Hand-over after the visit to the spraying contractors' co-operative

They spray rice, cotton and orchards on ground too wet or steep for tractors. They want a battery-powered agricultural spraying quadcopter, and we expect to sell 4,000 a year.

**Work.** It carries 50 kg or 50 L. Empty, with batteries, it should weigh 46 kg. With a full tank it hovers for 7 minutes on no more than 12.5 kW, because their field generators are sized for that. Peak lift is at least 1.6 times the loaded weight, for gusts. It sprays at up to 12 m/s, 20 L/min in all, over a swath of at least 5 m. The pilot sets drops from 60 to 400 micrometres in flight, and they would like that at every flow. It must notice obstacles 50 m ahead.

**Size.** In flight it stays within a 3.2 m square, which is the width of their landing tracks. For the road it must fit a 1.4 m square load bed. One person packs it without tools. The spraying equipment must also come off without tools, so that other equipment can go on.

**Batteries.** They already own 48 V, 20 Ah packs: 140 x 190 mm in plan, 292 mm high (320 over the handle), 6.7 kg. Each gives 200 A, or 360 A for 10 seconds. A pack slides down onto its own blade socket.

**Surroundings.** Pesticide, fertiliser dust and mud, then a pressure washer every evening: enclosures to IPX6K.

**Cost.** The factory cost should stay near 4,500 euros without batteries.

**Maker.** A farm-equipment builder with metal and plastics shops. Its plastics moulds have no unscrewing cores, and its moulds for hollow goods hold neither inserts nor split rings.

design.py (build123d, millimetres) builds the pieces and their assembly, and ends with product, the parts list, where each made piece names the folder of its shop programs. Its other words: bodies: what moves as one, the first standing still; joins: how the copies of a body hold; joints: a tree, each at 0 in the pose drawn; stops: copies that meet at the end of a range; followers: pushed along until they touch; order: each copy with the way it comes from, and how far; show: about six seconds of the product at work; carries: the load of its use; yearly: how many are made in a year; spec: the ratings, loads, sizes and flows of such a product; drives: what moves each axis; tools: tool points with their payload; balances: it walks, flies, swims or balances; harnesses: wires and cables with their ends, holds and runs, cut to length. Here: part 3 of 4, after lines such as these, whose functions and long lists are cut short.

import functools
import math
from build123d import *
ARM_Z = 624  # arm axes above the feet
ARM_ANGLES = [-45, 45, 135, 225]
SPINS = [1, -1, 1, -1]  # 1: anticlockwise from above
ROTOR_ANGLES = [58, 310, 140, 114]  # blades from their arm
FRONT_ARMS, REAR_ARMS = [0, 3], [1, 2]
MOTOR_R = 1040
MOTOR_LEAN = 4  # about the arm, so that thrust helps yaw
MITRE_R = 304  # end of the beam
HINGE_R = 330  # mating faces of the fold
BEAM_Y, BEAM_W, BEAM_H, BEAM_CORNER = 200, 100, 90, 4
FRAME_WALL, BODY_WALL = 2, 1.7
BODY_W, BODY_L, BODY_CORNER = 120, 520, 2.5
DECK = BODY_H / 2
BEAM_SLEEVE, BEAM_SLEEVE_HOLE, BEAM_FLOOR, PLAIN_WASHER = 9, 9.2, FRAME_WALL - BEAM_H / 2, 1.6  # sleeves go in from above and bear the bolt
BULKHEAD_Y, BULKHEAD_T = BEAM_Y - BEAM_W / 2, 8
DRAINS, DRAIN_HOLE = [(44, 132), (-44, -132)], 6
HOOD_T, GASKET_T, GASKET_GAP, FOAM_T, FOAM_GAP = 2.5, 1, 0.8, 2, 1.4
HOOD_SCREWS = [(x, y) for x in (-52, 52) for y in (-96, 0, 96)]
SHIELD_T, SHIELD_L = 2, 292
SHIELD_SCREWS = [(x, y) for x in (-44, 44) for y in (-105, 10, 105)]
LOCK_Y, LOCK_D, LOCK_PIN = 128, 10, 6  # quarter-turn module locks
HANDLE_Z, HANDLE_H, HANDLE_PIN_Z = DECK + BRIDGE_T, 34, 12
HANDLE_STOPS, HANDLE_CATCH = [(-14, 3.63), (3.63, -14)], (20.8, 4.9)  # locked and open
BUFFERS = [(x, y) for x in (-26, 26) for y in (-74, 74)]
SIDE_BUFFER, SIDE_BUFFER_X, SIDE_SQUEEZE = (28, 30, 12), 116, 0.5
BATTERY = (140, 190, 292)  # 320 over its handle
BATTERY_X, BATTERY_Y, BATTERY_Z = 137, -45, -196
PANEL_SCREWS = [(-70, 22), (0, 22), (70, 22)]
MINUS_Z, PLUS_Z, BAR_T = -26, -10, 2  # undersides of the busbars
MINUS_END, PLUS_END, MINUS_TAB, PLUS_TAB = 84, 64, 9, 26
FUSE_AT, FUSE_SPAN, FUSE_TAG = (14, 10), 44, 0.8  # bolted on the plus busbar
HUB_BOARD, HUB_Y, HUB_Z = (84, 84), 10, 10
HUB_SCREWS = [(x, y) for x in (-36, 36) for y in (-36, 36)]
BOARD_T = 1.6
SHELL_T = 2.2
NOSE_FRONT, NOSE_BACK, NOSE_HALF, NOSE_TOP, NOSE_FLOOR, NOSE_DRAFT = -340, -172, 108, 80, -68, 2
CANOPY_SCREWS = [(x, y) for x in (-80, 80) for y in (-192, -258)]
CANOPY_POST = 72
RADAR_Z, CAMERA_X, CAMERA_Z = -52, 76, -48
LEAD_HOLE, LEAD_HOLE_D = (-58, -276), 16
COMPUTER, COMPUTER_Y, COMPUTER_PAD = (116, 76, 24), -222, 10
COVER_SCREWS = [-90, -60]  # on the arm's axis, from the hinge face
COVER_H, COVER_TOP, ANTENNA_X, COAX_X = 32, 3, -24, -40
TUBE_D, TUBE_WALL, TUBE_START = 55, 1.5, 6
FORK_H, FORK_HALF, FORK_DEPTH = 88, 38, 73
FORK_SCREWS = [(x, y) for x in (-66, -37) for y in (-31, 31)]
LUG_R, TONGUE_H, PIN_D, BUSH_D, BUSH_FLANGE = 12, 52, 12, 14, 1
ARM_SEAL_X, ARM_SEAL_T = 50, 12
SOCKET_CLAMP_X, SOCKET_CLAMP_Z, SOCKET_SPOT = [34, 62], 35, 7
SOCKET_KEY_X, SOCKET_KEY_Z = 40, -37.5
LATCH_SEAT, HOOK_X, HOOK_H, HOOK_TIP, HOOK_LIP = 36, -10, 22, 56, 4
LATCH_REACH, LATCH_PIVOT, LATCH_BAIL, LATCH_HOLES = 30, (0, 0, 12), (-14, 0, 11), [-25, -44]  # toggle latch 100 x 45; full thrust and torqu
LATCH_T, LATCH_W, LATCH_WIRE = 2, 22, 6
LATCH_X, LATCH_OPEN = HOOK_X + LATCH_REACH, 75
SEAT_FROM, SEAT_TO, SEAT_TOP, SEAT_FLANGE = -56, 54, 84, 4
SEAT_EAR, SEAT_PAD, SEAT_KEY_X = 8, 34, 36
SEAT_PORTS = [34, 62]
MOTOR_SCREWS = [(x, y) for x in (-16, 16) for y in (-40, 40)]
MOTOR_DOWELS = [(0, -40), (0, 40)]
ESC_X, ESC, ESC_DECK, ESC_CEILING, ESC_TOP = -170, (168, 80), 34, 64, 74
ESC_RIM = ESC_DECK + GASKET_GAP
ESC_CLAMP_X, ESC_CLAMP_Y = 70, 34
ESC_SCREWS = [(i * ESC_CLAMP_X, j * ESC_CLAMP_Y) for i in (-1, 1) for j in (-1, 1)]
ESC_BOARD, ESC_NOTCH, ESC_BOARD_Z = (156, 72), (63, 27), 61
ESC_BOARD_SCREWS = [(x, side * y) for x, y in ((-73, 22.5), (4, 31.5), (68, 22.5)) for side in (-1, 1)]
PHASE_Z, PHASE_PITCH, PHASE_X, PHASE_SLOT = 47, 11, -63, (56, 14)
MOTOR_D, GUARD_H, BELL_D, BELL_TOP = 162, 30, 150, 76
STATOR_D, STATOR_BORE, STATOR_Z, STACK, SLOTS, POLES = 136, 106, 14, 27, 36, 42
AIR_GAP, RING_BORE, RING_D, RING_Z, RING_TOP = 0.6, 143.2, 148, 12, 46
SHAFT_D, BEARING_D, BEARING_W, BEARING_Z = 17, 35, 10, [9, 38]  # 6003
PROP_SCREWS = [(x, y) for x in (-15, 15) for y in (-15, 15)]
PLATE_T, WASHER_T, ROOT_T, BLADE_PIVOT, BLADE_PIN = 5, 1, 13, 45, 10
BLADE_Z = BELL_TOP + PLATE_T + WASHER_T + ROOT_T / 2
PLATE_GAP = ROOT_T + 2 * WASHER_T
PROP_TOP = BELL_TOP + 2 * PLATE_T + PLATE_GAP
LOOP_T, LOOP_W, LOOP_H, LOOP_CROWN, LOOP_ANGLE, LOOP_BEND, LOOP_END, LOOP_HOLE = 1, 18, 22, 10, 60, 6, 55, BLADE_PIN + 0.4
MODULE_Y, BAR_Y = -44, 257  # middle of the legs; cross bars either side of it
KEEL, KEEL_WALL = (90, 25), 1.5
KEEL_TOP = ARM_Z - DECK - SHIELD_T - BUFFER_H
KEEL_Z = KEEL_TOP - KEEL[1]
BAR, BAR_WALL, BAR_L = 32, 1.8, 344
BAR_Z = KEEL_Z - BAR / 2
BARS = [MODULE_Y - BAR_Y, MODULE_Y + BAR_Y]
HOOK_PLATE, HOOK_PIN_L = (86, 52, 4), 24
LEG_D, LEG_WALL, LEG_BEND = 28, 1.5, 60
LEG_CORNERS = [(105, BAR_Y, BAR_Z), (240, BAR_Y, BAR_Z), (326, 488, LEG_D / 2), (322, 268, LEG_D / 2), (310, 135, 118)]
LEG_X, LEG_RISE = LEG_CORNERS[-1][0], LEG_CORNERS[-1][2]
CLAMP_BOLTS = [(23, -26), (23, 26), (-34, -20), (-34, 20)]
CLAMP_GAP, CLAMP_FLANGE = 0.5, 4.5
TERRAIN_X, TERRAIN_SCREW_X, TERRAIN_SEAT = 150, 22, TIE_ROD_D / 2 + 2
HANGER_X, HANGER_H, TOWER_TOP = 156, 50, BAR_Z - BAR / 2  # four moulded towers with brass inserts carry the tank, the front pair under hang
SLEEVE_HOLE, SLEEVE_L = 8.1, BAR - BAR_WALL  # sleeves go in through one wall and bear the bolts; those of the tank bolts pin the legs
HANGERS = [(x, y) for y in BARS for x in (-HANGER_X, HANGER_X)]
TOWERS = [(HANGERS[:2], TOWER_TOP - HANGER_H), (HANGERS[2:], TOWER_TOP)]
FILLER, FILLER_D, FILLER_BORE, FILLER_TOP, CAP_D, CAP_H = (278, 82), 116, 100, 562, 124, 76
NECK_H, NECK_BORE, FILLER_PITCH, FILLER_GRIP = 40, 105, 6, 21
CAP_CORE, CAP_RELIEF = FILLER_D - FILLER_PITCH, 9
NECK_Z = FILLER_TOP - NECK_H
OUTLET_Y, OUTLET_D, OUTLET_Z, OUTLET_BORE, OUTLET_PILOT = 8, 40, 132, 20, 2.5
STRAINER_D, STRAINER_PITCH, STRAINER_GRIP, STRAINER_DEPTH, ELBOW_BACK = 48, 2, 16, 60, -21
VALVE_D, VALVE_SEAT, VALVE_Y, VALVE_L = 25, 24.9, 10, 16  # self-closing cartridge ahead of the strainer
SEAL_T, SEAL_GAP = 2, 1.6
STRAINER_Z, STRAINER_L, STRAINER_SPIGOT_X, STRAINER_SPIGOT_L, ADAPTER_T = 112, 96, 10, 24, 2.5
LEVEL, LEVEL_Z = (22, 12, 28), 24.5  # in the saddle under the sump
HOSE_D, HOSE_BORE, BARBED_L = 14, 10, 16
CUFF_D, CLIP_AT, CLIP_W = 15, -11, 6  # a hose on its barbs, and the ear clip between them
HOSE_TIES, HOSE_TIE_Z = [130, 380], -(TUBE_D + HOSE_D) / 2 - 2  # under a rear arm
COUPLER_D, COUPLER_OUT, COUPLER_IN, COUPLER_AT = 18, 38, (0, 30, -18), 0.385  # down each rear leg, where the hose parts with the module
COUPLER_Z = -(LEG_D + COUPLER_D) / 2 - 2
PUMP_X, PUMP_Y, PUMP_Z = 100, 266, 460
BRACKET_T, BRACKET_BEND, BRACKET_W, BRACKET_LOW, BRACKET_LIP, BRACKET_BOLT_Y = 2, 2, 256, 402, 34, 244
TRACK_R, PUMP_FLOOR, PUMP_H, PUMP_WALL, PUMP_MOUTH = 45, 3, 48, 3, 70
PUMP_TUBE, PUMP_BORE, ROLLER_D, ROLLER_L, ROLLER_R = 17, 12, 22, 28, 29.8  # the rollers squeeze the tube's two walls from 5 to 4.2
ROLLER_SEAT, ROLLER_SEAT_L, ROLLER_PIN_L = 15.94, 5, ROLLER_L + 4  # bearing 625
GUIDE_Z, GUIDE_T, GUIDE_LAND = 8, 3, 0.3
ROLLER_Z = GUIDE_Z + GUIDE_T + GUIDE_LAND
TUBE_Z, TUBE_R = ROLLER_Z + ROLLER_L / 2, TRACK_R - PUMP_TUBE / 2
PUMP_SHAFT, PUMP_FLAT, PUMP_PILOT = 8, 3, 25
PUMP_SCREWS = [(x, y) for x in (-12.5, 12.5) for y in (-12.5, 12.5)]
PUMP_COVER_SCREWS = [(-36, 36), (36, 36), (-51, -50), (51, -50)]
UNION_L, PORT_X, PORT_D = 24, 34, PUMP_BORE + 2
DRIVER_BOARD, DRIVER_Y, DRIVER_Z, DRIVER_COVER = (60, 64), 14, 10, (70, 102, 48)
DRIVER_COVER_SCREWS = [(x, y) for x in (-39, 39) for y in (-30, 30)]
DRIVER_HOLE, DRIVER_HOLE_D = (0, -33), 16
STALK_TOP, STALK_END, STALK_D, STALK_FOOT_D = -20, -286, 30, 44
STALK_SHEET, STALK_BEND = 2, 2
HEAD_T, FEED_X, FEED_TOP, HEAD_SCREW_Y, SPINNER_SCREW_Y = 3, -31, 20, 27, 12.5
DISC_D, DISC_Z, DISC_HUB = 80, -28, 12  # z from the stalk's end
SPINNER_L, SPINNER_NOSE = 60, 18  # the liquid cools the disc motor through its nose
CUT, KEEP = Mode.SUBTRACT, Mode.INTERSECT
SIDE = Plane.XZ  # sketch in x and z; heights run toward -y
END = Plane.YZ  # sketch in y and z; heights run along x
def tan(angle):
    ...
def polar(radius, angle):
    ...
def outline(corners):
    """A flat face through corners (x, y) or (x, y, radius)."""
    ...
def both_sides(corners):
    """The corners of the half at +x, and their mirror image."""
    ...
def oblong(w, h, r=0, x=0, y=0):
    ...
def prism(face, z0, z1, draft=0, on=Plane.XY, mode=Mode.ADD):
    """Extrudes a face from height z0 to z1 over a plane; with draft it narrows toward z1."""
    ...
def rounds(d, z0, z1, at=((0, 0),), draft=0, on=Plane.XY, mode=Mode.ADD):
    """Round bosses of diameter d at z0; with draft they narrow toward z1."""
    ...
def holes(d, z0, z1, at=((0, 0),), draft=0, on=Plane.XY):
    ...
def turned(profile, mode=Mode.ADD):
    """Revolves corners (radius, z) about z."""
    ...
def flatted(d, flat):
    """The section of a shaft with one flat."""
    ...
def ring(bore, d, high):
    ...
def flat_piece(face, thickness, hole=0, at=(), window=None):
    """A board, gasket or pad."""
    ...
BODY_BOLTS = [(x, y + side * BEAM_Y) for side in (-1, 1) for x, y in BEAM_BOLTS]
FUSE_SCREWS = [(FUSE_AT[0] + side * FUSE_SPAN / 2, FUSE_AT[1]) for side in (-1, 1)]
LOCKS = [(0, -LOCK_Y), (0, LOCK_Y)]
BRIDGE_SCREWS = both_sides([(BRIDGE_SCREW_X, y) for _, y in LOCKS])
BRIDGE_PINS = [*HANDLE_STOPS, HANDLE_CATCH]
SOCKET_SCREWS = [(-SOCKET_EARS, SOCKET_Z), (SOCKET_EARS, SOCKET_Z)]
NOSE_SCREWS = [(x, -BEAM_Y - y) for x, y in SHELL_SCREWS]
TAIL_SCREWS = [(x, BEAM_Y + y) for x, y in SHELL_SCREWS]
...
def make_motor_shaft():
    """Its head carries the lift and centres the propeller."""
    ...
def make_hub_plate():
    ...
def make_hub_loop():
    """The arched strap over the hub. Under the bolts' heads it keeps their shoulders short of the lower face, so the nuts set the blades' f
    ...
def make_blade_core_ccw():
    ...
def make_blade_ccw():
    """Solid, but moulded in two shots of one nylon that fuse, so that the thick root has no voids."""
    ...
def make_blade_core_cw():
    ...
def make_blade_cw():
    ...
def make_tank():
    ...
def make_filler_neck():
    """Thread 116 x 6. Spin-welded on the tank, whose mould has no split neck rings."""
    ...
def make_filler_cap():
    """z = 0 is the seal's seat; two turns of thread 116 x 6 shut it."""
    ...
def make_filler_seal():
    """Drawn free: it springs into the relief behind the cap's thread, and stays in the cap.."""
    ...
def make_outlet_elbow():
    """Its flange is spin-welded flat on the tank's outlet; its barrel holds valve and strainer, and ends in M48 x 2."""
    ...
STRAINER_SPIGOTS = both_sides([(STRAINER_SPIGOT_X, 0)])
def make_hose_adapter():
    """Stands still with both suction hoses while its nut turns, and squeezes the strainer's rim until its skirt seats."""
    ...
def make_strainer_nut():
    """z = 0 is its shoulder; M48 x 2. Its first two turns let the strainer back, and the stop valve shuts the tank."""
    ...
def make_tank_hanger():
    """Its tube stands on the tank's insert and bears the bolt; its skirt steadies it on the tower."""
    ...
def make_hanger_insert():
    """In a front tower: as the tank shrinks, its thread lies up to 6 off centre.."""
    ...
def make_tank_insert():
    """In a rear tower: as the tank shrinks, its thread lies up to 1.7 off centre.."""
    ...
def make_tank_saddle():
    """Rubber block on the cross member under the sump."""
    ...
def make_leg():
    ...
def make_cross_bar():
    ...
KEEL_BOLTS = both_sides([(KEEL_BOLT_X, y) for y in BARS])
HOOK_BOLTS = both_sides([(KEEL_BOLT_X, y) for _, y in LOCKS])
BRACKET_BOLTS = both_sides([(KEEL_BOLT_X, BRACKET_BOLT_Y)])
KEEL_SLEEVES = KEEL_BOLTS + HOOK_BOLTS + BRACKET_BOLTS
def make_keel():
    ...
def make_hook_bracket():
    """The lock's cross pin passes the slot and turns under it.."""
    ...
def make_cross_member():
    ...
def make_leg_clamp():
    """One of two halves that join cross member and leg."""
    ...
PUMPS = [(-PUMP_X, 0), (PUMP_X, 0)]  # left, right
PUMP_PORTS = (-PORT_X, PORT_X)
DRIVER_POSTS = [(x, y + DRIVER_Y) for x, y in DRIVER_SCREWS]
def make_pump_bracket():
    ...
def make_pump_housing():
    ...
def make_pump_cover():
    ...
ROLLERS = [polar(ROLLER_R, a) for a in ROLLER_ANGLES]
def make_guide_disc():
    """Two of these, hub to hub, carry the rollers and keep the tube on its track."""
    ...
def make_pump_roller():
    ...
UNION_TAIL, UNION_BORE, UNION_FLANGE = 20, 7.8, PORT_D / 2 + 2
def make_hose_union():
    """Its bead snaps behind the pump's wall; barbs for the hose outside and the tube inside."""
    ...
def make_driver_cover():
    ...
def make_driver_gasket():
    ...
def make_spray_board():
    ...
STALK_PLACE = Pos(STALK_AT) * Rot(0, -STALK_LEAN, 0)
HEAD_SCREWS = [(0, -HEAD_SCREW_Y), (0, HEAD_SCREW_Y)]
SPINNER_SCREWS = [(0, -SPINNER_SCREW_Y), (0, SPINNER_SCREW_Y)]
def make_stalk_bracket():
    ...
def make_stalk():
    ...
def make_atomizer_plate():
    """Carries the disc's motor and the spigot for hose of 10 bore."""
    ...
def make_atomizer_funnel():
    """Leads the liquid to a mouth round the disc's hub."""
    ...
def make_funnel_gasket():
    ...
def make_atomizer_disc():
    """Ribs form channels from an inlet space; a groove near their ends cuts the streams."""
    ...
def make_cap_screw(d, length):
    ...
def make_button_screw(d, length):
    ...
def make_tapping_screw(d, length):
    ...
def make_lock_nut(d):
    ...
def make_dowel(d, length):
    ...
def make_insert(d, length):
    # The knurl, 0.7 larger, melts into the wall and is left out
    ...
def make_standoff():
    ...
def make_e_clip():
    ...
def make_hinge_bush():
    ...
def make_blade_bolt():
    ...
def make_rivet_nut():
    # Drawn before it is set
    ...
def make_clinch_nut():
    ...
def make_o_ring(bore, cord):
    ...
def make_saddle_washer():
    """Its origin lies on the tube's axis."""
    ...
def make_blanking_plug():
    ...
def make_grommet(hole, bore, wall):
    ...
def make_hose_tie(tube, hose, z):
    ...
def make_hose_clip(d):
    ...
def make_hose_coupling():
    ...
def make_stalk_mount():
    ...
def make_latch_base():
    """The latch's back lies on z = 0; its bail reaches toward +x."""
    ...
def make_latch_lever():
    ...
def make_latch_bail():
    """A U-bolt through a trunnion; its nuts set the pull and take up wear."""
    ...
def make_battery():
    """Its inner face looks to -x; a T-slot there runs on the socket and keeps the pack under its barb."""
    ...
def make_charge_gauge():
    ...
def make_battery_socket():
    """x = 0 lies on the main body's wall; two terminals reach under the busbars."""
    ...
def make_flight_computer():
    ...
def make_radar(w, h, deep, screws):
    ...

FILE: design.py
def make_camera(tilt):
    with BuildPart() as camera:
        prism(oblong(32, 26, 6), 0, 42)
        lens = Plane((0, 0, 31), z_dir=(0, *polar(1, 90 + tilt)))
        rounds(17, 0, 19, on=lens)
        holes(13, 19, 17.5, on=lens)
        rounds(8, 0, -12)
    return camera.part


def make_antenna(high):
    with BuildPart() as antenna:
        turned([(0, -13), (4, -13), (4, 0), (12, 0), (11, high, 4), (0, high)])
    return antenna.part


@functools.cache
def make_stator_stack():
    yoke, r, pitch = STATOR_BORE / 2 + 3, STATOR_D / 2, 360 / SLOTS
    tooth = [(yoke, -2.3), (r - 1.6, -2.3), (r - 1.2, -4.6), (r - 0.15, -4.6), (r - 0.15, 4.6), (r - 1.2, 4.6), (r - 1.6, 2.3), (yoke, 2.3)]
    with BuildPart() as stack:
        prism(outline([tuple(Vector(p).rotate(Axis.Z, pitch * k))[:2] for k in range(SLOTS) for p in tooth]), 0, STACK)
        holes(STATOR_BORE, 0, STACK)
    return stack.part


def make_stator_winding():
    inner, outer = STATOR_BORE / 2 + 3.5, STATOR_D / 2 - 2
    with BuildPart() as winding:
        with BuildPart(mode=Mode.PRIVATE) as coil:
            prism(oblong(9, STACK + 7, 0, 0, STACK / 2), inner, outer, on=END)
            prism(oblong(4.6, STACK, 0, 0, STACK / 2), inner, outer, on=END, mode=CUT)
        turned([(inner + 2, -5), (outer - 1, -5), (outer - 1, -3), (inner + 2, -3)])  # phase links
        with PolarLocations(0, SLOTS):
            add(coil.part)
    return winding.part


def make_magnet_ring():
    with BuildPart() as magnets:
        add(ring(STATOR_D + 2 * AIR_GAP, RING_BORE - 0.06, STACK))
        with PolarLocations(STATOR_D / 2 + 1, POLES):
            prism(oblong(4, 1.6), 0, STACK, mode=CUT)
    return magnets.part


PUMP_MOTOR_L, PUMP_SHAFT_END = 92, 2 * TUBE_Z - GUIDE_Z


def make_pump_motor():
    with BuildPart() as motor:
        rounds(42, -BRACKET_T, -PUMP_MOTOR_L)
        chamfer(motor.edges().group_by(Axis.Z)[0], 2)
        rounds(PUMP_PILOT, -BRACKET_T, PUMP_FLOOR)
        holes(12.06, PUMP_FLOOR, -24)
        holes(4, -BRACKET_T, -BRACKET_T - 9, PUMP_SCREWS)
    return motor.part


def make_pump_shaft():
    with BuildPart() as shaft:
        rounds(12, -24, GUIDE_Z)
        prism(Rot(0, 0, 90) * flatted(PUMP_SHAFT, PUMP_FLAT), GUIDE_Z, PUMP_SHAFT_END - 0.3)
        holes(4, PUMP_SHAFT_END, PUMP_SHAFT_END - 10)
    return shaft.part


def make_pump_tube():
    leg = [(PORT_X, 1 - PUMP_MOUTH), (PORT_X, 20 - PUMP_MOUTH), (TUBE_R, -20), (TUBE_R, 0)]
    with BuildPart() as tube:
        with BuildLine() as path:
            FilletPolyline([(-x, y) for x, y in leg], radius=40)
            RadiusArc((-TUBE_R, 0), (TUBE_R, 0), TUBE_R)
            FilletPolyline(leg[::-1], radius=40)
        with BuildSketch(Plane((-PORT_X, 1 - PUMP_MOUTH, 0), z_dir=(0, 1, 0))):
            Circle(PUMP_TUBE / 2)
            Circle(PUMP_BORE / 2, mode=CUT)
        sweep(path=path.wire())
    return tube.part


def make_disc_motor():
    with BuildPart() as motor:
        rounds(35, 0, SPINNER_L)
        rounds(SPINNER_NOSE, 0, -HEAD_T)
        holes(8.06, -HEAD_T, 30)
        holes(3, 0, 6, SPINNER_SCREWS)
    return motor.part


def make_disc_shaft():
    with BuildPart() as shaft:
        rounds(8, 30, DISC_Z + DISC_HUB)
        rounds(13, -HEAD_T - 1, -HEAD_T - 2)  # slinger
        prism(flatted(6, 2.5), DISC_Z + DISC_HUB, DISC_Z + 0.3)
        rounds(5, DISC_Z + 0.3, DISC_Z - 7)
    return shaft.part


def make_level_sensor():
    """Sounds the last 140 mm through the sump's floor; above that, the pumps' turns count the liquid."""
    return flat_piece(oblong(*LEVEL[:2], 2.3), LEVEL[2])


def make_vent_valve():
    with BuildPart() as vent:
        turned([(2, -4), (5.6, -4), (6.6, -0.6), (6.6, 0), (6.1, 0), (6.1, 2.5), (11, 2.5), (10, 7, 2), (0, 7), (0, 5), (2, 5)])
        for across in (END, SIDE):  # four air ways
            holes(2.5, -12, 12, [(0, 4.4)], on=across)
    return vent.part


def make_strainer():
    r = STRAINER_D / 2 - 5.4
    with BuildPart() as strainer:
        turned([(r, 0), (r + 3.1, 0), (r + 3.1, -SEAL_T), (r + 0.8, -SEAL_T), (r - 3, -STRAINER_DEPTH), (0, -STRAINER_DEPTH), (0, 1 - STRAINER_DEPTH), (r - 3.8, 1 - STRAINER_DEPTH)])
        with PolarLocations(r - 1.5, 6):  # the windows' mesh is left out
            prism(oblong(9, 12), -6, -STRAINER_DEPTH, mode=CUT)
    return strainer.part


def make_stop_valve():
    """Drawn open: the strainer's end holds its stem in. Poppet and spring are left out."""
    with BuildPart() as valve:
        add(ring(21, VALVE_D, VALVE_L))
        prism(oblong(22, 1.6), VALVE_L - 3, VALVE_L)
        rounds(4, 2, STRAINER_L + SEAL_GAP - STRAINER_DEPTH - VALVE_Y)
    return valve.part


def make_drain_valve():
    r = DRAIN_HOLE / 2
    with BuildPart() as valve:
        turned([(0, -1.4), (5.5, -1.4, 1), (5.5, 0), (r + 0.1, 0), (r + 0.1, BODY_WALL), (r + 0.5, BODY_WALL), (r - 0.6, BODY_WALL + 1), (1.5, BODY_WALL + 1), (1.5, -0.6), (0, -0.6)])
    return valve.part


def make_hub_fuse():
    with BuildPart() as fuse:
        prism(oblong(FUSE_SPAN + 11, 10, 2), 0, FUSE_TAG)
        rounds(8.4, -14, 14, [(0, 4.4)], on=END)
        holes(5.4, 0, FUSE_TAG, both_sides([(FUSE_SPAN / 2, 0)]))
    return fuse.part


# Places

HULL = Pos(0, 0, ARM_Z)
FLIP = Rot(180, 0, 0)
ALONG_X, AGAINST_X, ALONG_Y, AGAINST_Y = Rot(0, 90, 0), Rot(0, -90, 0), Rot(-90, 0, 0), Rot(90, 0, 0)  # where a part's z points
HINGES = [HULL * Rot(0, 0, angle) * Pos(HINGE_R, 0, 0) for angle in ARM_ANGLES]
TIPS = [hinge * Pos(MOTOR_R - HINGE_R, 0, 0) * Rot(spin * MOTOR_LEAN, 0, 0) for hinge, spin in zip(HINGES, SPINS)]
LATCHES = [hinge * Plane((LATCH_X, -LATCH_SEAT, 0), (-1, 0, 0), (0, -1, 0)).location for hinge in HINGES]
ANTENNAS = [hinge * Pos(ANTENNA_X, 0, BEAM_H / 2 + COVER_H) for hinge in HINGES]
ESCS = [tip * Pos(ESC_X, 0, 0) for tip in TIPS]
ESC_BOARDS = [esc * Pos(0, 0, ESC_BOARD_Z) * FLIP for esc in ESCS]
GROMMETS = [esc * Pos(ESC[0] / 2 - (PHASE_Z - ESC_RIM) * tan(2), 0, PHASE_Z) * Rot(0, -2, 0) * END.location for esc in ESCS]
MOTORS = [tip * Pos(0, 0, SEAT_TOP) for tip in TIPS]
ROTORS = [motor * Rot(0, 0, angle) for motor, angle in zip(MOTORS, ROTOR_ANGLES)]
PIVOTS = [rotor * Rot(0, 0, angle) * Pos(BLADE_PIVOT, 0, 0) for rotor in ROTORS for angle in (0, 180)]
STALKS = [TIPS[k] * STALK_PLACE for k in REAR_ARMS]
HEADS = [stalk * Pos(0, 0, STALK_END) for stalk in STALKS]
BEAMS = [HULL * Rot(0, 0, angle) * Pos(0, BEAM_Y, 0) for angle in (180, 0)]
BOLT_SEATS = [HULL * Pos(x, y, DECK + SHELL_T * (n < 2)) for n, (x, y) in enumerate(BODY_BOLTS)]
FLANKS = [HULL * Pos(0, BATTERY_Y, 0) * Rot(0, 0, angle) for angle in (0, 180)]
SHAFTS = [HULL * Pos(x, y, 0) for x, y in LOCKS]
FRONT = HULL * NOSE_FACE.location
BRACKET = Plane((0, PUMP_Y, PUMP_Z), (-1, 0, 0), (0, 1, 0)).location
PUMP_PLACES = [BRACKET * Pos(x, y, 0) for x, y in PUMPS]
ROLLER_PLACES = [pump * Pos(x, y, ROLLER_Z) for pump in PUMP_PLACES for x, y in ROLLERS]
UNIONS = [pump * Pos(x, -PUMP_MOUTH - PUMP_WALL - 0.06, TUBE_Z) * AGAINST_Y for pump in PUMP_PLACES for x in PUMP_PORTS]
MOUNTS = [Pos(side * SIDE_BUFFER_X, BARS[1], BAR_Z) for side in (1, -1)]
LEGS = [Pos(0, MODULE_Y, 0) * Rot(0, 0, angle) for angle in (0, 180)]
REAR_LEGS = [[Vector(side * x, MODULE_Y + y, z) for x, y, z in LEG_CORNERS[1:3]] for side in (1, -1)]
LEG_TIES = [Plane(top + (foot - top) * COUPLER_AT, top - foot, (top - foot).cross(Vector(-1, 0, 0))).location for top, foot in REAR_LEGS]
COUPLERS = [place * Pos(0, 0, COUPLER_Z) * ALONG_X * Rot(0, 0, angle) for place, angle in zip(LEG_TIES, (0, 180))]
CLAMPS = [leg * Pos(LEG_X, 0, LEG_RISE) for leg in LEGS]
MEMBER = Pos(0, MODULE_Y, LEG_RISE)
TERRAIN_BOLTS = [MEMBER * Pos(TERRAIN_X + side * TERRAIN_SCREW_X, 0, 0) for side in (-1, 1)]
STRAINER = Pos(0, OUTLET_Y + STRAINER_L + SEAL_GAP, STRAINER_Z) * ALONG_Y
CAPS = [Pos(x, y, FILLER_TOP + SEAL_GAP) for x, y in both_sides([FILLER])]

HOSE_ENDS = [
    *[STRAINER * Pos(x, y, STRAINER_SPIGOT_L) for x, y in STRAINER_SPIGOTS],
    *[union * Pos(0, 0, UNION_L) for union in UNIONS],
    *[coupler * tip for coupler in COUPLERS for tip in (Pos(COUPLER_IN) * ALONG_Y, Pos(0, 0, COUPLER_OUT))],
    *[head * Pos(FEED_X, 0, FEED_TOP) for head in HEADS],
]
TUBE_ENDS = [union * Pos(0, 0, -UNION_TAIL) * Rot(0, 180, 0) for union in UNIONS]


def each(part, frames, *within):
    """Copies of a part: in every frame, one at each place given."""
    return [part.moved(frame * place) for frame in frames for place in within or [Location()]]


def spots(points, z, turn=Location(), on=Plane.XY):
    return [on.location * Pos(x, y, z) * turn for x, y in points]


if __name__ == "__main__":
    assembly = Compound(children=[
        HULL * make_main_body(),  # Main body-1
        *each(make_rivet_nut(), [HULL], *spots(HOOD_SCREWS + BRIDGE_SCREWS, DECK)),  # Deck rivet nut
        *each(make_rivet_nut(), FLANKS, *spots(SOCKET_SCREWS + PANEL_SCREWS, BODY_W / 2, on=END)),  # Flank rivet nut
        *each(make_beam(), BEAMS),  # Beam
        *each(make_rivet_nut(), BEAMS, *spots(BEAM_NUTS, BEAM_H / 2)),  # Beam rivet nut
        *each(ring(6.2, BEAM_SLEEVE, DECK + SHELL_T - BEAM_FLOOR), [HULL], *spots(BODY_BOLTS[:2], BEAM_FLOOR)),  # Nose sleeve
        *each(ring(6.2, BEAM_SLEEVE, DECK - BEAM_FLOOR), [HULL], *spots(BODY_BOLTS[2:], BEAM_FLOOR)),  # Beam sleeve
        *each(ring(6.4, 12, PLAIN_WASHER), BOLT_SEATS),  # Beam washer
        *each(make_cap_screw(6, 110), BOLT_SEATS, Pos(0, 0, PLAIN_WASHER)),  # Beam bolt
        *each(make_lock_nut(6), [HULL], *spots(BODY_BOLTS, -DECK, FLIP)),  # Beam nut
        HULL * SIDE.offset(BULKHEAD_Y - BULKHEAD_T).location * make_front_bulkhead(),  # Front bulkhead-1
        HULL * SIDE.offset(-BULKHEAD_Y).location * make_rear_bulkhead(),  # Rear bulkhead-1
        *each(make_drain_valve(), [HULL], *spots(DRAINS, -DECK)),  # Drain valve
        HULL * make_wire_retainer(),  # Wire retainer-1
        HULL * make_bottom_shield(),  # Bottom shield-1
        *each(make_tapping_screw(4.2, 19), [HULL], *spots(SHIELD_SCREWS, -DECK - SHIELD_T, FLIP)),  # Shield screw
        *each(make_insert(5, 8), [HULL], *[place for at, z in BAR_POSTS for place in spots(at, z)]),  # Busbar insert
        HULL * Pos(0, 0, MINUS_Z) * make_minus_busbar(),  # Minus busbar-1
        HULL * Pos(0, 0, PLUS_Z) * make_plus_busbar(),  # Plus busbar-1
        *each(make_button_screw(5, 10), [HULL], *spots(bar_screws(MINUS_END), MINUS_Z + BAR_T), *spots(bar_screws(PLUS_END)[:4], PLUS_Z + BAR_T)),  # Lug screw
        HULL * Pos(*FUSE_AT, PLUS_Z + BAR_T) * make_hub_fuse(),  # Hub fuse-1
        *each(make_button_screw(5, 10), [HULL], *spots(FUSE_SCREWS, PLUS_Z + BAR_T + FUSE_TAG)),  # Fuse screw
        *each(make_button_screw(5, 8), FLANKS, Pos(MINUS_TAB, 0, MINUS_Z + BAR_T), Pos(PLUS_TAB, 0, PLUS_Z + BAR_T)),  # Terminal screw
        *each(make_battery_socket(), FLANKS, Pos(BODY_W / 2, 0, 0)),  # Battery socket
        *each(make_button_screw(4, 14), FLANKS, *spots(SOCKET_SCREWS + PANEL_SCREWS, BODY_W / 2 + 3, on=END)),  # Flank screw
        *each(make_side_panel(), FLANKS, END.offset(BODY_W / 2).location),  # Side panel
        *each(make_battery(), FLANKS, Pos(BATTERY_X, 0, BATTERY_Z)),  # Battery
        *each(make_charge_gauge(), FLANKS, *spots([(30, 6)], BATTERY_X + BATTERY[0] / 2, on=END)),  # Charge gauge
        HULL * Pos(0, HUB_Y, HUB_Z) * make_hub_board(),  # Hub board-1
        *each(make_tapping_screw(2.9, 9.5), [HULL * Pos(0, HUB_Y, HUB_Z)], *spots(HUB_SCREWS, BOARD_T)),  # Hub board screw
        HULL * Pos(0, 0, DECK) * make_hood_gasket(),  # Hood gasket-1
        HULL * Pos(0, 0, DECK + FOAM_GAP) * make_central_hood(),  # Central hood-1
        *each(make_button_screw(4, 14), [HULL], *spots(HOOD_SCREWS, DECK + FOAM_GAP + HOOD_T)),  # Hood screw
        *each(make_handle_shaft(), SHAFTS),  # Handle shaft
        *each(make_handle(), SHAFTS, Pos(0, 0, HANDLE_Z) * Rot(0, 0, 90)),  # Handle
        *each(make_handle_bridge(), SHAFTS, Pos(0, 0, DECK)),  # Handle bridge
        *each(make_button_screw(4, 18), [HULL], *spots(BRIDGE_SCREWS, HANDLE_Z)),  # Bridge screw
        *each(make_dowel(4, 18), SHAFTS, *spots(BRIDGE_PINS, DECK)),  # Stop pin
        *each(ring(3.6, 10, 8), SHAFTS, Pos(*HANDLE_CATCH, HANDLE_Z)),  # Handle catch
        *each(make_o_ring(LOCK_D, 2), SHAFTS, Pos(0, 0, DECK + 0.8)),  # Handle seal
        *each(make_dowel(4, 18), SHAFTS, Pos(0, -9, HANDLE_Z + HANDLE_PIN_Z) * ALONG_Y),  # Handle pin
        *each(make_dowel(LOCK_PIN, HOOK_PIN_L), SHAFTS, Pos(-HOOK_PIN_L / 2, 0, LOCK_PIN_Z) * ALONG_X),  # Hook pin
        HULL * make_nose(),  # Nose-1
        HULL * make_canopy(),  # Canopy-1
        HULL * make_tail_cover(),  # Tail cover-1
        *each(make_button_screw(4, 14), [HULL], *spots(NOSE_SCREWS, DECK + SHELL_T), *spots(TAIL_SCREWS, BEAM_H / 2 + 2.5)),  # Shell screw
        *each(make_tapping_screw(4.2, 16), [HULL], *spots(CANOPY_SCREWS, CANOPY_POST + 2.5)),  # Canopy screw
        HULL * Pos(0, COMPUTER_Y, DECK + SHELL_T) * make_computer_pad(),  # Computer pad-1
        HULL * Pos(0, COMPUTER_Y, DECK + SHELL_T + COMPUTER_PAD) * make_flight_computer(),  # Flight computer-1
        FRONT * Pos(0, RADAR_Z, 0) * make_radar(112, 40, 52, RADAR_THREADS),  # Forward radar-1
        FRONT * Pos(-CAMERA_X, CAMERA_Z, 0) * make_camera(0),  # Forward camera-1
        FRONT * Pos(CAMERA_X, CAMERA_Z, 0) * make_camera(60),  # Downward camera-1
        *each(make_button_screw(4, 10), [FRONT], *spots(RADAR_SCREWS, -SHELL_T, FLIP)),  # Radar screw
        *each(make_lock_nut(8), [FRONT], *spots(CAMERAS, -SHELL_T, FLIP)),  # Camera nut
        HULL * Pos(*LEAD_HOLE, NOSE_FLOOR) * make_grommet(LEAD_HOLE_D, 8, SHELL_T),  # Nose grommet-1
        *each(make_hinge_cover(), HINGES, Pos(0, 0, BEAM_H / 2)),  # Hinge cover
        *each(make_button_screw(4, 14), HINGES, *[Pos(x, 0, BEAM_H / 2 + 2.5) for x in COVER_SCREWS]),  # Hinge cover screw
        *each(make_antenna(92), ANTENNAS[1:3]),  # Positioning antenna
        *each(make_antenna(46), ANTENNAS[::3]),  # Radio antenna
        *each(make_lock_nut(8), ANTENNAS, Pos(0, 0, -COVER_TOP) * FLIP),  # Antenna nut
        *each(make_dust_cover(), [hinge * Rot(90 - 90 * spin, 0, 0) for hinge, spin in zip(HINGES, SPINS)], Pos(MITRE_R - HINGE_R, FORK_HALF, 0)),  # Dust cover
        *each(make_hinge_fork(), HINGES),  # Hinge fork
        *each(make_button_screw(6, 12), HINGES, *spots(FORK_SCREWS, BEAM_H / 2), *spots(FORK_SCREWS, -BEAM_H / 2, FLIP)),  # Fork screw
        *each(make_hinge_pin(), HINGES, Pos(*FOLD_AXIS, FORK_H / 2)),  # Hinge pin
        *each(make_e_clip(), HINGES, Pos(*FOLD_AXIS, FORK_H / 2 + PIN_GROOVE - 1.25)),  # Pin clip
        *each(make_arm_socket(), HINGES),  # Arm socket
        *each(make_hinge_bush(), HINGES, Pos(*FOLD_AXIS, TONGUE_H / 2), Pos(*FOLD_AXIS, -TONGUE_H / 2) * FLIP),  # Hinge bush
        *each(make_cap_screw(5, 16), HINGES, *spots(SOCKET_CLAMPS, SOCKET_SPOT, on=SIDE)),  # Socket screw
        *each(make_button_screw(6, 12), HINGES, Pos(SOCKET_KEY_X, 0, SOCKET_KEY_Z) * FLIP),  # Socket locating screw
        *each(make_latch_base(), LATCHES),  # Latch base
        *each(make_latch_lever(), LATCHES),  # Latch lever
        *each(make_latch_bail(), LATCHES),  # Latch bail
        *each(make_button_screw(5, 10), LATCHES, *[Pos(x, 0, LATCH_T) for x in LATCH_HOLES]),  # Latch screw
        *each(make_arm_tube(), HINGES, Pos(TUBE_START, 0, 0)),  # Arm tube
        *each(make_arm_seal(), HINGES, END.offset(ARM_SEAL_X).location),  # Arm seal
        *each(make_tube_plug(), TIPS, END.location),  # Tube plug
        *each(make_motor_seat(), TIPS),  # Motor seat
        *each(make_cap_screw(5, 18), [tip * Pos(x, -SEAT_EAR - STALK_SHEET * (k in REAR_ARMS and x < 0), z) * AGAINST_Y for k, tip in enumerate(TIPS) for x, z in SEAT_CLAMPS]),  # Seat screw
        *each(make_button_screw(6, 10), [tip * Pos(SEAT_KEY_X, spin * SEAT_PAD, 0) * Rot(-90 * spin, 0, 0) for tip, spin in zip(TIPS, SPINS)]),  # Seat locating screw
        *each(make_tip_cap(), TIPS[::2], END.offset(SEAT_TO).location),  # Black tip cap
        *each(make_tip_cap(), TIPS[1::2], END.offset(SEAT_TO).location),  # Tip cap
        *each(make_seat_cover(), TIPS, END.offset(SEAT_FROM - 2).location),  # Seat cover
        *each(make_tapping_screw(4.2, 16), TIPS, *[Pos(SEAT_TO + 2.5, 0, z) * ALONG_X for z in SEAT_PORTS], Pos(SEAT_FROM - 2, 0, SEAT_PORTS[0]) * AGAINST_X),  # Tip screw
        *each(make_controller_saddle(), ESCS),  # Controller saddle
        *each(make_controller_clamp(), ESCS, Pos(-ESC_CLAMP_X, 0, 0), Pos(ESC_CLAMP_X, 0, 0)),  # Controller clamp
        *each(make_controller_gasket(), ESCS, Pos(0, 0, ESC_DECK)),  # Controller gasket
        *each(make_controller_case(), ESCS),  # Controller case
        *each(make_cap_screw(4, 50), ESCS, *spots(ESC_SCREWS, -4.5, FLIP)),  # Controller screw
        *each(make_thermal_pad(), ESCS, Pos(0, 0, ESC_BOARD_Z)),  # Thermal pad
        *each(make_controller_board(), ESC_BOARDS),  # Controller board
        *each(make_button_screw(3, 6), ESC_BOARDS, *spots(ESC_BOARD_SCREWS, BOARD_T)),  # Controller board screw
        *each(make_lead_grommet(), GROMMETS),  # Lead grommet
        *each(make_blanking_plug(), [GROMMETS[k] for k in FRONT_ARMS], Pos(AUX_Y, 0, 2)),  # Blanking plug
        *each(make_motor_base(), MOTORS),  # Motor base
        *each(make_dowel(4, 10), MOTORS, *spots(MOTOR_DOWELS, -SEAT_FLANGE)),  # Motor dowel
        *each(make_button_screw(6, 16), MOTORS, *spots(MOTOR_SCREWS, -SEAT_FLANGE, FLIP)),  # Motor screw
        *each(make_stator_stack(), MOTORS, Pos(0, 0, STATOR_Z)),  # Stator stack
        *each(make_stator_winding(), MOTORS, Pos(0, 0, STATOR_Z)),  # Stator winding
        *each(ring(22.9, BEARING_D, BEARING_W), MOTORS, *[Pos(0, 0, z) for z in BEARING_Z]),  # Motor bearing outer
        *each(ring(SHAFT_D, 22.8, BEARING_W), MOTORS, *[Pos(0, 0, z) for z in BEARING_Z]),  # Motor bearing inner
        *each(ring(SHAFT_D + 0.2, 21, BEARING_Z[1] - BEARING_Z[0] - BEARING_W), MOTORS, Pos(0, 0, BEARING_Z[0] + BEARING_W)),  # Bearing spacer
        *each(ring(6.6, 22, 2), MOTORS, Pos(0, 0, BEARING_Z[0] - 2)),  # Shaft washer
        *each(make_button_screw(6, 12), MOTORS, Pos(0, 0, BEARING_Z[0] - 2) * FLIP),  # Shaft screw
        *each(make_motor_shaft(), ROTORS),  # Motor shaft
        *each(make_motor_bell(), ROTORS),  # Motor bell
        *each(make_rotor_ring(), ROTORS, Pos(0, 0, RING_Z)),  # Rotor ring
        *each(make_magnet_ring(), ROTORS, Pos(0, 0, STATOR_Z)),  # Magnet ring
        *each(make_hub_plate(), ROTORS, Pos(0, 0, BELL_TOP), Pos(0, 0, PROP_TOP - PLATE_T)),  # Hub plate
        *each(ring(6.3, 11, PLATE_GAP), ROTORS, *spots(PROP_SCREWS, BELL_TOP + PLATE_T)),  # Hub spacer
        *each(make_cap_screw(6, 35), ROTORS, *spots(PROP_SCREWS, PROP_TOP)),  # Hub screw
        *each(make_hub_loop(), ROTORS, Pos(0, 0, PROP_TOP)),  # Hub loop
        *each(make_blade_ccw(), PIVOTS[0:2] + PIVOTS[4:6], Pos(0, 0, BLADE_Z)),  # Blade CCW
        *each(make_blade_cw(), PIVOTS[2:4] + PIVOTS[6:8], Pos(0, 0, BLADE_Z)),  # Blade CW
        *each(make_blade_core_ccw(), PIVOTS[0:2] + PIVOTS[4:6], Pos(0, 0, BLADE_Z)),  # Blade core CCW
        *each(make_blade_core_cw(), PIVOTS[2:4] + PIVOTS[6:8], Pos(0, 0, BLADE_Z)),  # Blade core CW
        *each(ring(BLADE_PIN + 0.2, 32, WASHER_T), PIVOTS, Pos(0, 0, BELL_TOP + PLATE_T), Pos(0, 0, BLADE_Z + ROOT_T / 2)),  # Blade washer
        *each(make_blade_bolt(), PIVOTS, Pos(0, 0, BELL_TOP + LOOP_T)),  # Blade bolt
        *each(ring(8.4, 16, PLAIN_WASHER), PIVOTS, Pos(0, 0, BELL_TOP - PLAIN_WASHER)),  # Nut washer
        *each(make_lock_nut(8), PIVOTS, Pos(0, 0, BELL_TOP - PLAIN_WASHER) * FLIP),  # Blade nut
        Pos(0, 0, KEEL_Z + KEEL[1] / 2) * make_keel(),  # Keel-1
        *each(make_cross_bar(), [Pos(0, y, BAR_Z) for y in BARS]),  # Cross bar
        *each(ring(6.2, 8, KEEL[1] - KEEL_WALL), spots(KEEL_SLEEVES, KEEL_Z + KEEL_WALL)),  # Keel spacer
        *each(ring(6.2, 8, SLEEVE_L), spots(KEEL_BOLTS, KEEL_Z - BAR)),  # Bar spacer
        *each(make_cap_screw(6, 65), spots(KEEL_BOLTS, KEEL_TOP)),  # Keel bolt
        *each(make_lock_nut(6), spots(KEEL_BOLTS, KEEL_Z - BAR, FLIP)),  # Keel nut
        *each(make_hook_bracket(), spots(LOCKS, KEEL_TOP)),  # Hook bracket
        *each(make_cap_screw(5, 40), spots(HOOK_BOLTS, KEEL_TOP + HOOK_PLATE[2])),  # Hook bolt
        *each(make_lock_nut(5), spots(HOOK_BOLTS, KEEL_Z, FLIP)),  # Hook nut
        *each(make_cap_screw(5, 35), spots(BRACKET_BOLTS, KEEL_TOP)),  # Bracket bolt
        *each(make_lock_nut(5), spots(BRACKET_BOLTS, KEEL_Z - BRACKET_T, FLIP)),  # Bracket nut
        *each(make_module_buffer(), spots(BUFFERS, KEEL_TOP)),  # Module buffer
        *each(make_module_mount(), MOUNTS, END.location),  # Module mount
        *each(make_side_buffer(), MOUNTS, Pos(0, 0, MOUNT_TOP)),  # Side buffer
        *each(make_leg(), LEGS),  # Leg
        MEMBER * make_cross_member(),  # Cross member-1
        *each(make_leg_clamp(), CLAMPS, Location(), FLIP),  # Leg clamp
        *each(make_cap_screw(5, 16), CLAMPS, *spots(CLAMP_BOLTS, CLAMP_FLANGE)),  # Clamp bolt
        *each(make_lock_nut(5), CLAMPS, *spots(CLAMP_BOLTS, -CLAMP_FLANGE, FLIP)),  # Clamp nut
        MEMBER * Pos(TERRAIN_X, 0, -TERRAIN_SEAT) * FLIP * make_radar(76, 56, 20, TERRAIN_THREADS),  # Terrain radar-1
        *each(make_saddle_washer(), TERRAIN_BOLTS, Location(), FLIP),  # Saddle washer
        *each(make_cap_screw(4, 30), TERRAIN_BOLTS, Pos(0, 0, TERRAIN_SEAT)),  # Terrain radar screw
        Location() * make_tank(),  # Tank-1
        MEMBER * END.location * make_tank_saddle(),  # Tank saddle-1
        *each(make_hanger_insert(), spots(*TOWERS[0])),  # Hanger insert
        *each(make_tank_insert(), spots(*TOWERS[1])),  # Tank insert
        *each(make_tank_hanger(), spots(*TOWERS[0])),  # Tank hanger
        *each(ring(6.2, 8, SLEEVE_L), spots(HANGERS, KEEL_Z - SLEEVE_L)),  # Leg sleeve
        *each(make_cap_screw(6, 40), spots(HANGERS[2:], KEEL_Z)),  # Tank bolt
        *each(make_cap_screw(6, 40 + HANGER_H), spots(HANGERS[:2], KEEL_Z)),  # Hanger bolt
        *each(make_filler_neck(), spots(both_sides([FILLER]), NECK_Z)),  # Filler neck
        *each(make_filler_cap(), CAPS),  # Filler cap
        *each(make_filler_seal(), CAPS, Pos(0, 0, -SEAL_T)),  # Filler seal
        *each(make_vent_valve(), CAPS),  # Vent valve
        MEMBER * END.location * Pos(0, LEVEL_Z, -LEVEL[2] / 2) * make_level_sensor(),  # Level sensor-1
        Pos(0, OUTLET_Y, STRAINER_Z) * make_outlet_elbow(),  # Outlet elbow-1
        Pos(0, OUTLET_Y + VALVE_Y, STRAINER_Z) * ALONG_Y * make_stop_valve(),  # Stop valve-1
        STRAINER * make_strainer(),  # Strainer-1
        STRAINER * make_hose_adapter(),  # Hose adapter-1
        STRAINER * Pos(0, 0, ADAPTER_T) * make_strainer_nut(),  # Strainer nut-1
        BRACKET * make_pump_bracket(),  # Pump bracket-1
        *each(make_pump_motor(), PUMP_PLACES),  # Pump motor
        *each(make_pump_shaft(), PUMP_PLACES),  # Pump shaft
        *each(make_pump_housing(), PUMP_PLACES),  # Pump housing
        *each(make_button_screw(4, 12), PUMP_PLACES, *spots(PUMP_SCREWS, PUMP_FLOOR)),  # Pump screw
        *each(make_guide_disc(), PUMP_PLACES, Pos(0, 0, GUIDE_Z), Pos(0, 0, PUMP_SHAFT_END) * Rot(0, 180, 0)),  # Guide disc
        *each(make_dowel(5, ROLLER_PIN_L), ROLLER_PLACES, Pos(0, 0, (ROLLER_L - ROLLER_PIN_L) / 2)),  # Roller pin
        *each(make_pump_roller(), ROLLER_PLACES),  # Pump roller
        *each(ring(8.6, 16, 5), ROLLER_PLACES, Location(), Pos(0, 0, ROLLER_L - 5)),  # Roller bearing outer
        *each(ring(5, 8.5, 5), ROLLER_PLACES, Location(), Pos(0, 0, ROLLER_L - 5)),  # Roller bearing inner
        *each(ring(4.3, 12, 1), PUMP_PLACES, Pos(0, 0, PUMP_SHAFT_END)),  # Guide washer
        *each(make_button_screw(4, 10), PUMP_PLACES, Pos(0, 0, PUMP_SHAFT_END + 1)),  # Guide screw
        *each(make_pump_tube(), PUMP_PLACES, Pos(0, 0, TUBE_Z)),  # Pump tube
        *each(make_hose_union(), UNIONS),  # Hose union
        *each(make_pump_cover(), PUMP_PLACES, Pos(0, 0, PUMP_H)),  # Pump cover
        *each(make_tapping_screw(4.2, 16), PUMP_PLACES, *spots(PUMP_COVER_SCREWS, PUMP_H + 2)),  # Pump cover screw
        *each(make_standoff(), [BRACKET], *spots(DRIVER_POSTS, 0)),  # Standoff
        BRACKET * Pos(0, DRIVER_Y, DRIVER_Z) * make_spray_board(),  # Spray board-1
        *each(make_button_screw(3, 6), [BRACKET], *spots(DRIVER_POSTS, -BRACKET_T, FLIP), *spots(DRIVER_POSTS, DRIVER_Z + BOARD_T)),  # Standoff screw
        BRACKET * Pos(*DRIVER_HOLE, -BRACKET_T) * make_grommet(DRIVER_HOLE_D, 10.5, BRACKET_T),  # Driver grommet-1
        BRACKET * make_driver_gasket(),  # Driver gasket-1
        BRACKET * Pos(0, 0, FOAM_GAP) * make_driver_cover(),  # Driver cover-1
        *each(make_clinch_nut(), [BRACKET], *spots(DRIVER_COVER_SCREWS, -BRACKET_T, FLIP)),  # Clinch nut
        *each(make_button_screw(4, 8), [BRACKET], *spots(DRIVER_COVER_SCREWS, FOAM_GAP + 2.5)),  # Driver cover screw
        *each(make_stalk_bracket(), STALKS),  # Stalk bracket
        *each(make_stalk_mount(), STALKS),  # Stalk mount
        *each(make_lock_nut(6), STALKS, Pos(0, 0, STALK_SHEET)),  # Stalk nut
        *each(make_insert(6, 10), STALKS, Pos(0, 0, STALK_TOP)),  # Stalk insert
        *each(make_stalk(), STALKS),  # Stalk
        *each(make_atomizer_plate(), HEADS),  # Atomizer plate
        *each(make_funnel_gasket(), HEADS, Pos(0, 0, -HEAD_T - FOAM_T)),  # Funnel gasket
        *each(make_atomizer_funnel(), HEADS, Pos(0, 0, -HEAD_T - FOAM_GAP)),  # Atomizer funnel
        *each(make_tapping_screw(2.9, 16), HEADS, *spots(HEAD_SCREWS, -HEAD_T - FOAM_GAP - 2, FLIP)),  # Funnel screw
        *each(make_disc_motor(), HEADS),  # Disc motor
        *each(make_button_screw(3, 8), HEADS, *spots(SPINNER_SCREWS, -HEAD_T, FLIP)),  # Disc motor screw
        *each(make_disc_shaft(), HEADS),  # Disc shaft
        *each(make_atomizer_disc(), HEADS, Pos(0, 0, DISC_Z)),  # Atomizer disc

        *each(make_lock_nut(5), HEADS, Pos(0, 0, DISC_Z) * FLIP),  # Disc nut
        *each(make_hose_tie(TUBE_D, HOSE_D, HOSE_TIE_Z), [HINGES[k] for k in REAR_ARMS], *[Pos(x, 0, 0) for x in HOSE_TIES]),  # Hose tie
        *each(make_hose_tie(LEG_D, COUPLER_D, COUPLER_Z), LEG_TIES),  # Leg tie
        *each(make_hose_coupling(), COUPLERS),  # Hose coupling
        *each(ring(HOSE_BORE, CUFF_D, BARBED_L - 1), HOSE_ENDS, FLIP),  # Hose end
        *each(make_hose_clip(CUFF_D), HOSE_ENDS, Pos(0, 0, CLIP_AT)),  # Hose clip
        *each(make_hose_clip(PUMP_TUBE), TUBE_ENDS, Pos(0, 0, CLIP_AT)),  # Pump hose clip
    ])


# Pieces

BLACK, ANODISED, NYLON, ALLOY, DIE_CAST = "#1d1f22 plastic", "#24272b anodised aluminium", "PA6-GF30", "aluminium 6061-T6", "aluminium A380"


def thread(male, d, pitch, z0, z1, at=((0, 0),)):
    return [{"male": male, "d": d, "pitch": pitch, "from": [x, y, z0], "to": [x, y, z1]} for x, y in at]


def made(material, finish, *names, **more):
    return {name: {"folder": name.lower().replace(" ", "_"), "material": material, "finish": finish, **more} for name in names}


def standard(size, *names):
    return {name: {"bought": size} for name in names}


def locked(size, *names):
    """Stainless screws that go into tapped metal, where the rotors shake them."""
    return standard(f"{size} A2 with thread locking patch", *names)


def unit(name, sold_as, material, finish, grams, **more):
    return {name: {"bought": sold_as, "material": material, "finish": finish, "grams": grams, **more}}


NECK_THREADS = thread(True, FILLER_D, FILLER_PITCH, NECK_H, NECK_H - 25)
FILLER_THREADS = thread(False, FILLER_D, FILLER_PITCH, -FILLER_GRIP, -CAP_RELIEF)
ELBOW_THREADS = [{"male": True, "d": STRAINER_D, "pitch": STRAINER_PITCH, "from": [0, STRAINER_L, 0], "to": [0, STRAINER_L - STRAINER_GRIP, 0]}]
STRAINER_THREADS = thread(False, STRAINER_D, STRAINER_PITCH, -STRAINER_GRIP, -4)
PACK = "lithium polymer battery 13S 48 V 20 Ah, 200 A and 360 A for 10 s, with protection, thermistor, precharge and power switch"
MOTOR_SET = "frameless brushless outrunner motor 136 x 27, 36 slots, 42 poles, 78 KV, 48 V 4100 W"
LATCH = "toggle latch 100 x 45, adjustable U-bolt M6, with safety catch, stainless, 3200 N"
PUMP_DRIVE = "brushless planetary gear motor 42 mm, 48 V 130 W, 7:1, 610 rpm, 1.5 N m, Hall sensors, driver and lip seal"
RIVET_NUT = {"bought": "blind rivet nut M4, countersunk head, sheet 1.5-3, steel", "material": "zinc steel", "finish": "zinc steel", "grams": 1.1, "threads": thread(False, 4, 0.7, -5, -10)}
# A disc holds 16000 rpm up to 4.5 L/min (19 L/ha at 24 ha/h takes 3.8); its driver limits the current, so a flood of 11 L/min is thrown as coarse drops at 6500 rpm.
DISC_DRIVE = "sealed brushless motor 35 x 60, 48 V 400 W, 0.2 N m at 16000 rpm, with current-limited driver, stainless nose, bearings and slinger"

PIECES = {
    **made(ALLOY, ANODISED, "Main body", "Beam", "Hinge fork", "Arm socket", "Arm tube", "Motor seat", "Hub plate", "Handle bridge", "Keel", "Cross bar", "Cross member"),
    **made(ALLOY, "#cfd2d4 anodised aluminium", "Leg"),
    **made("aluminium 5052-H32", ANODISED, "Pump bracket", "Hub loop"),
    **made(DIE_CAST, "#2e3236 paint", "Motor base", "Motor bell", "Controller case"),
    **made("stainless steel 304", "stainless steel", "Hook bracket", "Hinge pin"),
    **made("stainless steel 304", "black paint", "Stalk bracket"),
    **made("stainless steel 303", "stainless steel", "Handle shaft"),
    **made("stainless steel 420", "stainless steel", "Motor shaft"),
    **made("mild steel S235", "#2e3236 paint", "Rotor ring"),
    **made("brass C360", "brass", "Hanger insert", "Tank insert"),
    **made("copper", "tin", "Minus busbar", "Plus busbar"),
    **made("FR4", "green", "Hub board", "Controller board", "Spray board"),
    **made("ASA", "#d8182c plastic", "Canopy"),
    **made("PC-ABS", BLACK, "Nose", "Tail cover", "Central hood", "Driver cover", "Hinge cover"),
    **made(NYLON, BLACK, "Blade CCW", "Blade CW", "Blade core CCW", "Blade core CW"),
    **made(NYLON, BLACK, "Bottom shield", "Side panel", "Handle", "Seat cover", "Controller saddle", "Controller clamp", "Leg clamp", "Module mount", "Tank hanger"),
    **made(NYLON, BLACK, "Pump housing", "Pump cover", "Guide disc", "Atomizer plate", "Atomizer funnel"),
    **made(NYLON, "#5a5030 plastic", "Stalk"),
    **made("PA6-GF30 V0", BLACK, "Wire retainer"),
    **made("acetal (POM)", BLACK, "Atomizer disc"),
    **made("acetal (POM)", "white plastic", "Pump roller"),
    **made("PP", "#b8611f plastic", "Tip cap"),
    **made("PP", BLACK, "Black tip cap", folder="tip_cap"),
    **made("HDPE", "#ad8248 plastic", "Tank"),
    **made("HDPE", "#ad8248 plastic", "Filler neck", threads=NECK_THREADS),
    **made("PP", "#a5691f plastic", "Filler cap", threads=FILLER_THREADS),
    **made("HDPE", BLACK, "Outlet elbow", threads=ELBOW_THREADS),
    **made("PP", BLACK, "Strainer nut", threads=STRAINER_THREADS),
    **made("PP", BLACK, "Hose union", "Hose adapter"),
    **made("rubber EPDM", "black rubber", "Dust cover", "Module buffer", "Side buffer", "Lead grommet", "Tank saddle"),
    **made("rubber FKM", "black rubber", "Filler seal"),
    **made("silicone", "black rubber", "Controller gasket"),
    **made("silicone", "grey rubber", "Thermal pad"),  # filled with ceramic, 6 W/m K
    **made("foam", "dark grey", "Computer pad", "Hood gasket", "Driver gasket", "Funnel gasket", "Front bulkhead", "Rear bulkhead", "Arm seal", "Tube plug"),  # closed-cell EPDM
    **standard("ISO4762 M6x110 A2", "Beam bolt"),
    **standard("ISO4762 M6x65 A2", "Keel bolt"),
    **standard("ISO4762 M5x40 A2", "Hook bolt"),
    **standard("ISO4762 M5x35 A2", "Bracket bolt"),
    **standard("ISO4762 M5x16 A2", "Clamp bolt"),
    **locked("ISO4762 M6x40", "Tank bolt"),
    **locked("ISO4762 M6x90", "Hanger bolt"),
    **locked("ISO4762 M6x35", "Hub screw"),
    **locked("ISO4762 M5x18", "Seat screw"),
    **locked("ISO4762 M5x16", "Socket screw"),
    **locked("ISO4762 M4x50", "Controller screw"),
    **locked("ISO4762 M4x30", "Terrain radar screw"),
    **locked("ISO7380 M6x16", "Motor screw"),
    **locked("ISO7380 M6x12", "Fork screw", "Socket locating screw", "Shaft screw"),
    **locked("ISO7380 M6x10", "Seat locating screw"),
    **locked("ISO7380 M5x10", "Lug screw", "Fuse screw", "Latch screw"),
    **locked("ISO7380 M5x8", "Terminal screw"),
    **locked("ISO7380 M4x18", "Bridge screw"),
    **locked("ISO7380 M4x14", "Flank screw", "Hood screw", "Shell screw", "Hinge cover screw"),
    **locked("ISO7380 M4x12", "Pump screw"),
    **locked("ISO7380 M4x10", "Radar screw", "Guide screw"),
    **locked("ISO7380 M4x8", "Driver cover screw"),
    **locked("ISO7380 M3x8", "Disc motor screw"),
    **locked("ISO7380 M3x6", "Controller board screw", "Standoff screw"),
    **standard("TAPPING 4.2x19 A2", "Shield screw"),
    **standard("TAPPING 4.2x16 A2", "Canopy screw", "Tip screw", "Pump cover screw"),
    **standard("TAPPING 2.9x16 A2", "Funnel screw"),
    **standard("TAPPING 2.9x9.5 A2", "Hub board screw"),
    **standard("ISO7040 M8 stainless", "Blade nut", "Antenna nut", "Camera nut"),
    **standard("ISO7040 M6 stainless", "Beam nut", "Keel nut", "Stalk nut"),
    **standard("ISO7040 M5 stainless", "Hook nut", "Bracket nut", "Clamp nut", "Disc nut"),
    **standard("ISO7089 M6 A2", "Beam washer"),
    **standard("ISO7089 M8 A2", "Nut washer"),
    **standard("ISO2338 4x18", "Handle pin", "Stop pin"),  # all pins and clips are stainless
    **standard("ISO2338 4x10", "Motor dowel"),
    **standard("ISO2338 6x24", "Hook pin"),
    **standard("ISO2338 5x32", "Roller pin"),
    **standard("CLINCH M4", "Clinch nut"),
    **standard("ORING 10x2", "Handle seal"),
    **standard("DIN6799 10", "Pin clip"),
    **standard("BEARING 6003", "Motor bearing outer", "Motor bearing inner"),
    **standard("BEARING 625", "Roller bearing outer", "Roller bearing inner"),
    **unit("Hinge bush", "flanged plain bush 12 x 14 x 17, flange 20, bronze with PTFE lining, 140 MPa", "bronze", "bronze", 6.5),
    **unit("Blade bolt", "shoulder screw 10 x 25, M8, ISO 7379", "stainless steel", "blackened steel", 30, threads=thread(True, 8, 1.25, 0, -13)),
    **unit("Blade washer", "PTFE washer 10.2 x 32 x 1", "PTFE", "grey plastic", 1.6),
    **unit("Hub spacer", "aluminium spacer 6.3 x 11 x 15", "aluminium", ANODISED, 2.6),
    **unit("Beam sleeve", "aluminium spacer 6.2 x 9 x 90.2", "aluminium", "aluminium", 8.1),
    **unit("Nose sleeve", "aluminium spacer 6.2 x 9 x 92.4", "aluminium", "aluminium", 8.3),
    **unit("Keel spacer", "stainless spacer 6.2 x 8 x 23.5", "stainless steel", "stainless steel", 3.7),
    **unit("Bar spacer", "stainless spacer 6.2 x 8 x 30.2", "stainless steel", "stainless steel", 4.8),
    **unit("Leg sleeve", "stainless spacer 6.2 x 8 x 30.2", "stainless steel", "stainless steel", 4.8),
    **unit("Bearing spacer", "aluminium spacer 17.2 x 21 x 19", "aluminium", "aluminium", 5.8),
    **unit("Shaft washer", "large washer 6.6 x 22 x 2, ISO 7094", "stainless steel", "stainless steel", 5.4),
    **unit("Guide washer", "large washer 4.3 x 12 x 1, ISO 7093", "stainless steel", "stainless steel", 0.8),
    **unit("Standoff", "hexagon standoff M3 x 10", "brass", "nickel", 1.6, threads=thread(False, 3, 0.5, DRIVER_Z, 0)),
    **{f"{where} rivet nut": RIVET_NUT for where in ("Deck", "Flank", "Beam")},
    **unit("Busbar insert", "knurled heat-set insert M5 x 8 for a 6.4 hole", "brass", "brass", 1.1, threads=thread(False, 5, 0.8, 0, -8)),
    **unit("Stalk insert", "knurled heat-set insert M6 x 10 for an 8 hole", "brass", "brass", 2.2, threads=thread(False, 6, 1, 0, -10)),
    **unit("Hub fuse", "ceramic fuse 20 A with bolted tags, breaks 40 kA at 150 V DC", "ceramic and tinned copper", "white plastic", 6),
    **unit("Drain valve", "umbrella drain valve for a 6 hole", "silicone", "black rubber", 0.2),
    **unit("Stop valve", "self-closing poppet valve cartridge 25 x 16 with O-ring", "PP", "white plastic", 5),
    **unit("Hose end", "PU hose 14 x 10, the end that lies on the barbs", "rubber PU", "black rubber", 1.5, flexible=True),
    **unit("Hose clip", "stepless ear clip 15 x 6", "stainless steel", "stainless steel", 1.9, flexible=True),
    **unit("Pump hose clip", "stepless ear clip 17 x 6", "stainless steel", "stainless steel", 2.1, flexible=True),
    **unit("Saddle washer", "saddle washer M4 for tube 20", "PA66", BLACK, 0.4),
    **unit("Blanking plug", "sealing plug 6 x 8", "PA66", BLACK, 0.3),
    **unit("Handle catch", "EPDM sleeve 3.6 x 10 x 8", "rubber EPDM", "black rubber", 0.7),
    **unit("Nose grommet", "rubber grommet 16 x 8", "rubber", "black rubber", 1.6, flexible=True),
    **unit("Driver grommet", "rubber grommet 16 x 10.5", "rubber", "black rubber", 1.5, flexible=True),
    **unit("Hose tie", "releasable cable tie 8 x 330", "PA66", BLACK, 4, flexible=True),  # round arm and hose in a figure of eight
    **unit("Leg tie", "dual clamp cable tie 8 x 230", "PA66", BLACK, 3, flexible=True),
    **unit("Hose coupling", "elbow quick coupling with thumb latch, barbs for hose of 10 bore", "PP", BLACK, 12),
    **unit("Stalk mount", "rubber buffer mount 25 x 20, two studs M6", "rubber on steel", "black rubber", 26, threads=thread(True, 6, 1, 0, 10) + thread(True, 6, 1, STALK_TOP, STALK_TOP - 10)),
    **unit("Latch base", LATCH, "stainless steel", "blackened steel", 26),
    **unit("Latch lever", LATCH, "stainless steel", "blackened steel", 37),
    **unit("Latch bail", LATCH, "stainless steel", "blackened steel", 61),
    **unit("Battery", PACK, "cells in a plastic case", BLACK, 6694),
    **unit("Charge gauge", PACK, "PC", "#3f9a2c plastic", 6),
    **unit("Battery socket", "blade battery connector 60 V 200 A, 400 A for 10 s, with data contacts", "copper in PBT", BLACK, 95, threads=[t for x, z in ((MINUS_TAB, MINUS_Z), (PLUS_TAB, PLUS_Z)) for t in thread(False, 5, 0.8, z, z - 5, [(x - BODY_W / 2, 0)])]),
    **unit("Flight computer", "sealed flight computer with inertial sensors, RTK receiver, radio, four throttle outputs, two isolated CAN ports and two supply inputs, 24 V 15 W", "aluminium case", ANODISED, 230),
    **unit("Forward radar", "imaging radar 1.5 to 80 m, 12 V 6 W, CAN", "plastic radome", "#2b2e30 plastic", 130, threads=thread(False, 4, 0.7, 0, 9, RADAR_THREADS)),
    **unit("Terrain radar", "terrain radar 12 V 2 W, CAN", "plastic radome", BLACK, 70, threads=thread(False, 4, 0.7, 0, 9, TERRAIN_THREADS)),
    **unit("Forward camera", "sealed camera module, 1 W over coax, hollow stud M8", "plastic case", BLACK, 32, threads=thread(True, 8, 1.25, 0, -12)),
    **unit("Downward camera", "sealed camera module, angled lens, 1 W over coax, hollow stud M8", "plastic case", BLACK, 32, threads=thread(True, 8, 1.25, 0, -12)),
    **unit("Positioning antenna", "helical GNSS antenna, stud M8", "plastic", "#33363a plastic", 28, threads=thread(True, 8, 1.25, 0, -13)),
    **unit("Radio antenna", "stub antenna 2.4 GHz, stud M8", "plastic", "#33363a plastic", 16, threads=thread(True, 8, 1.25, 0, -13)),
    **unit("Stator stack", MOTOR_SET, "laminated silicon steel", "steel", 650),
    **unit("Stator winding", MOTOR_SET, "varnished copper", "copper", 290),
    **unit("Magnet ring", MOTOR_SET, "neodymium magnets", "nickel", 220),
    **unit("Pump motor", PUMP_DRIVE, "steel and aluminium", ANODISED, 450, threads=thread(False, 4, 0.7, -BRACKET_T, -BRACKET_T - 9, PUMP_SCREWS)),
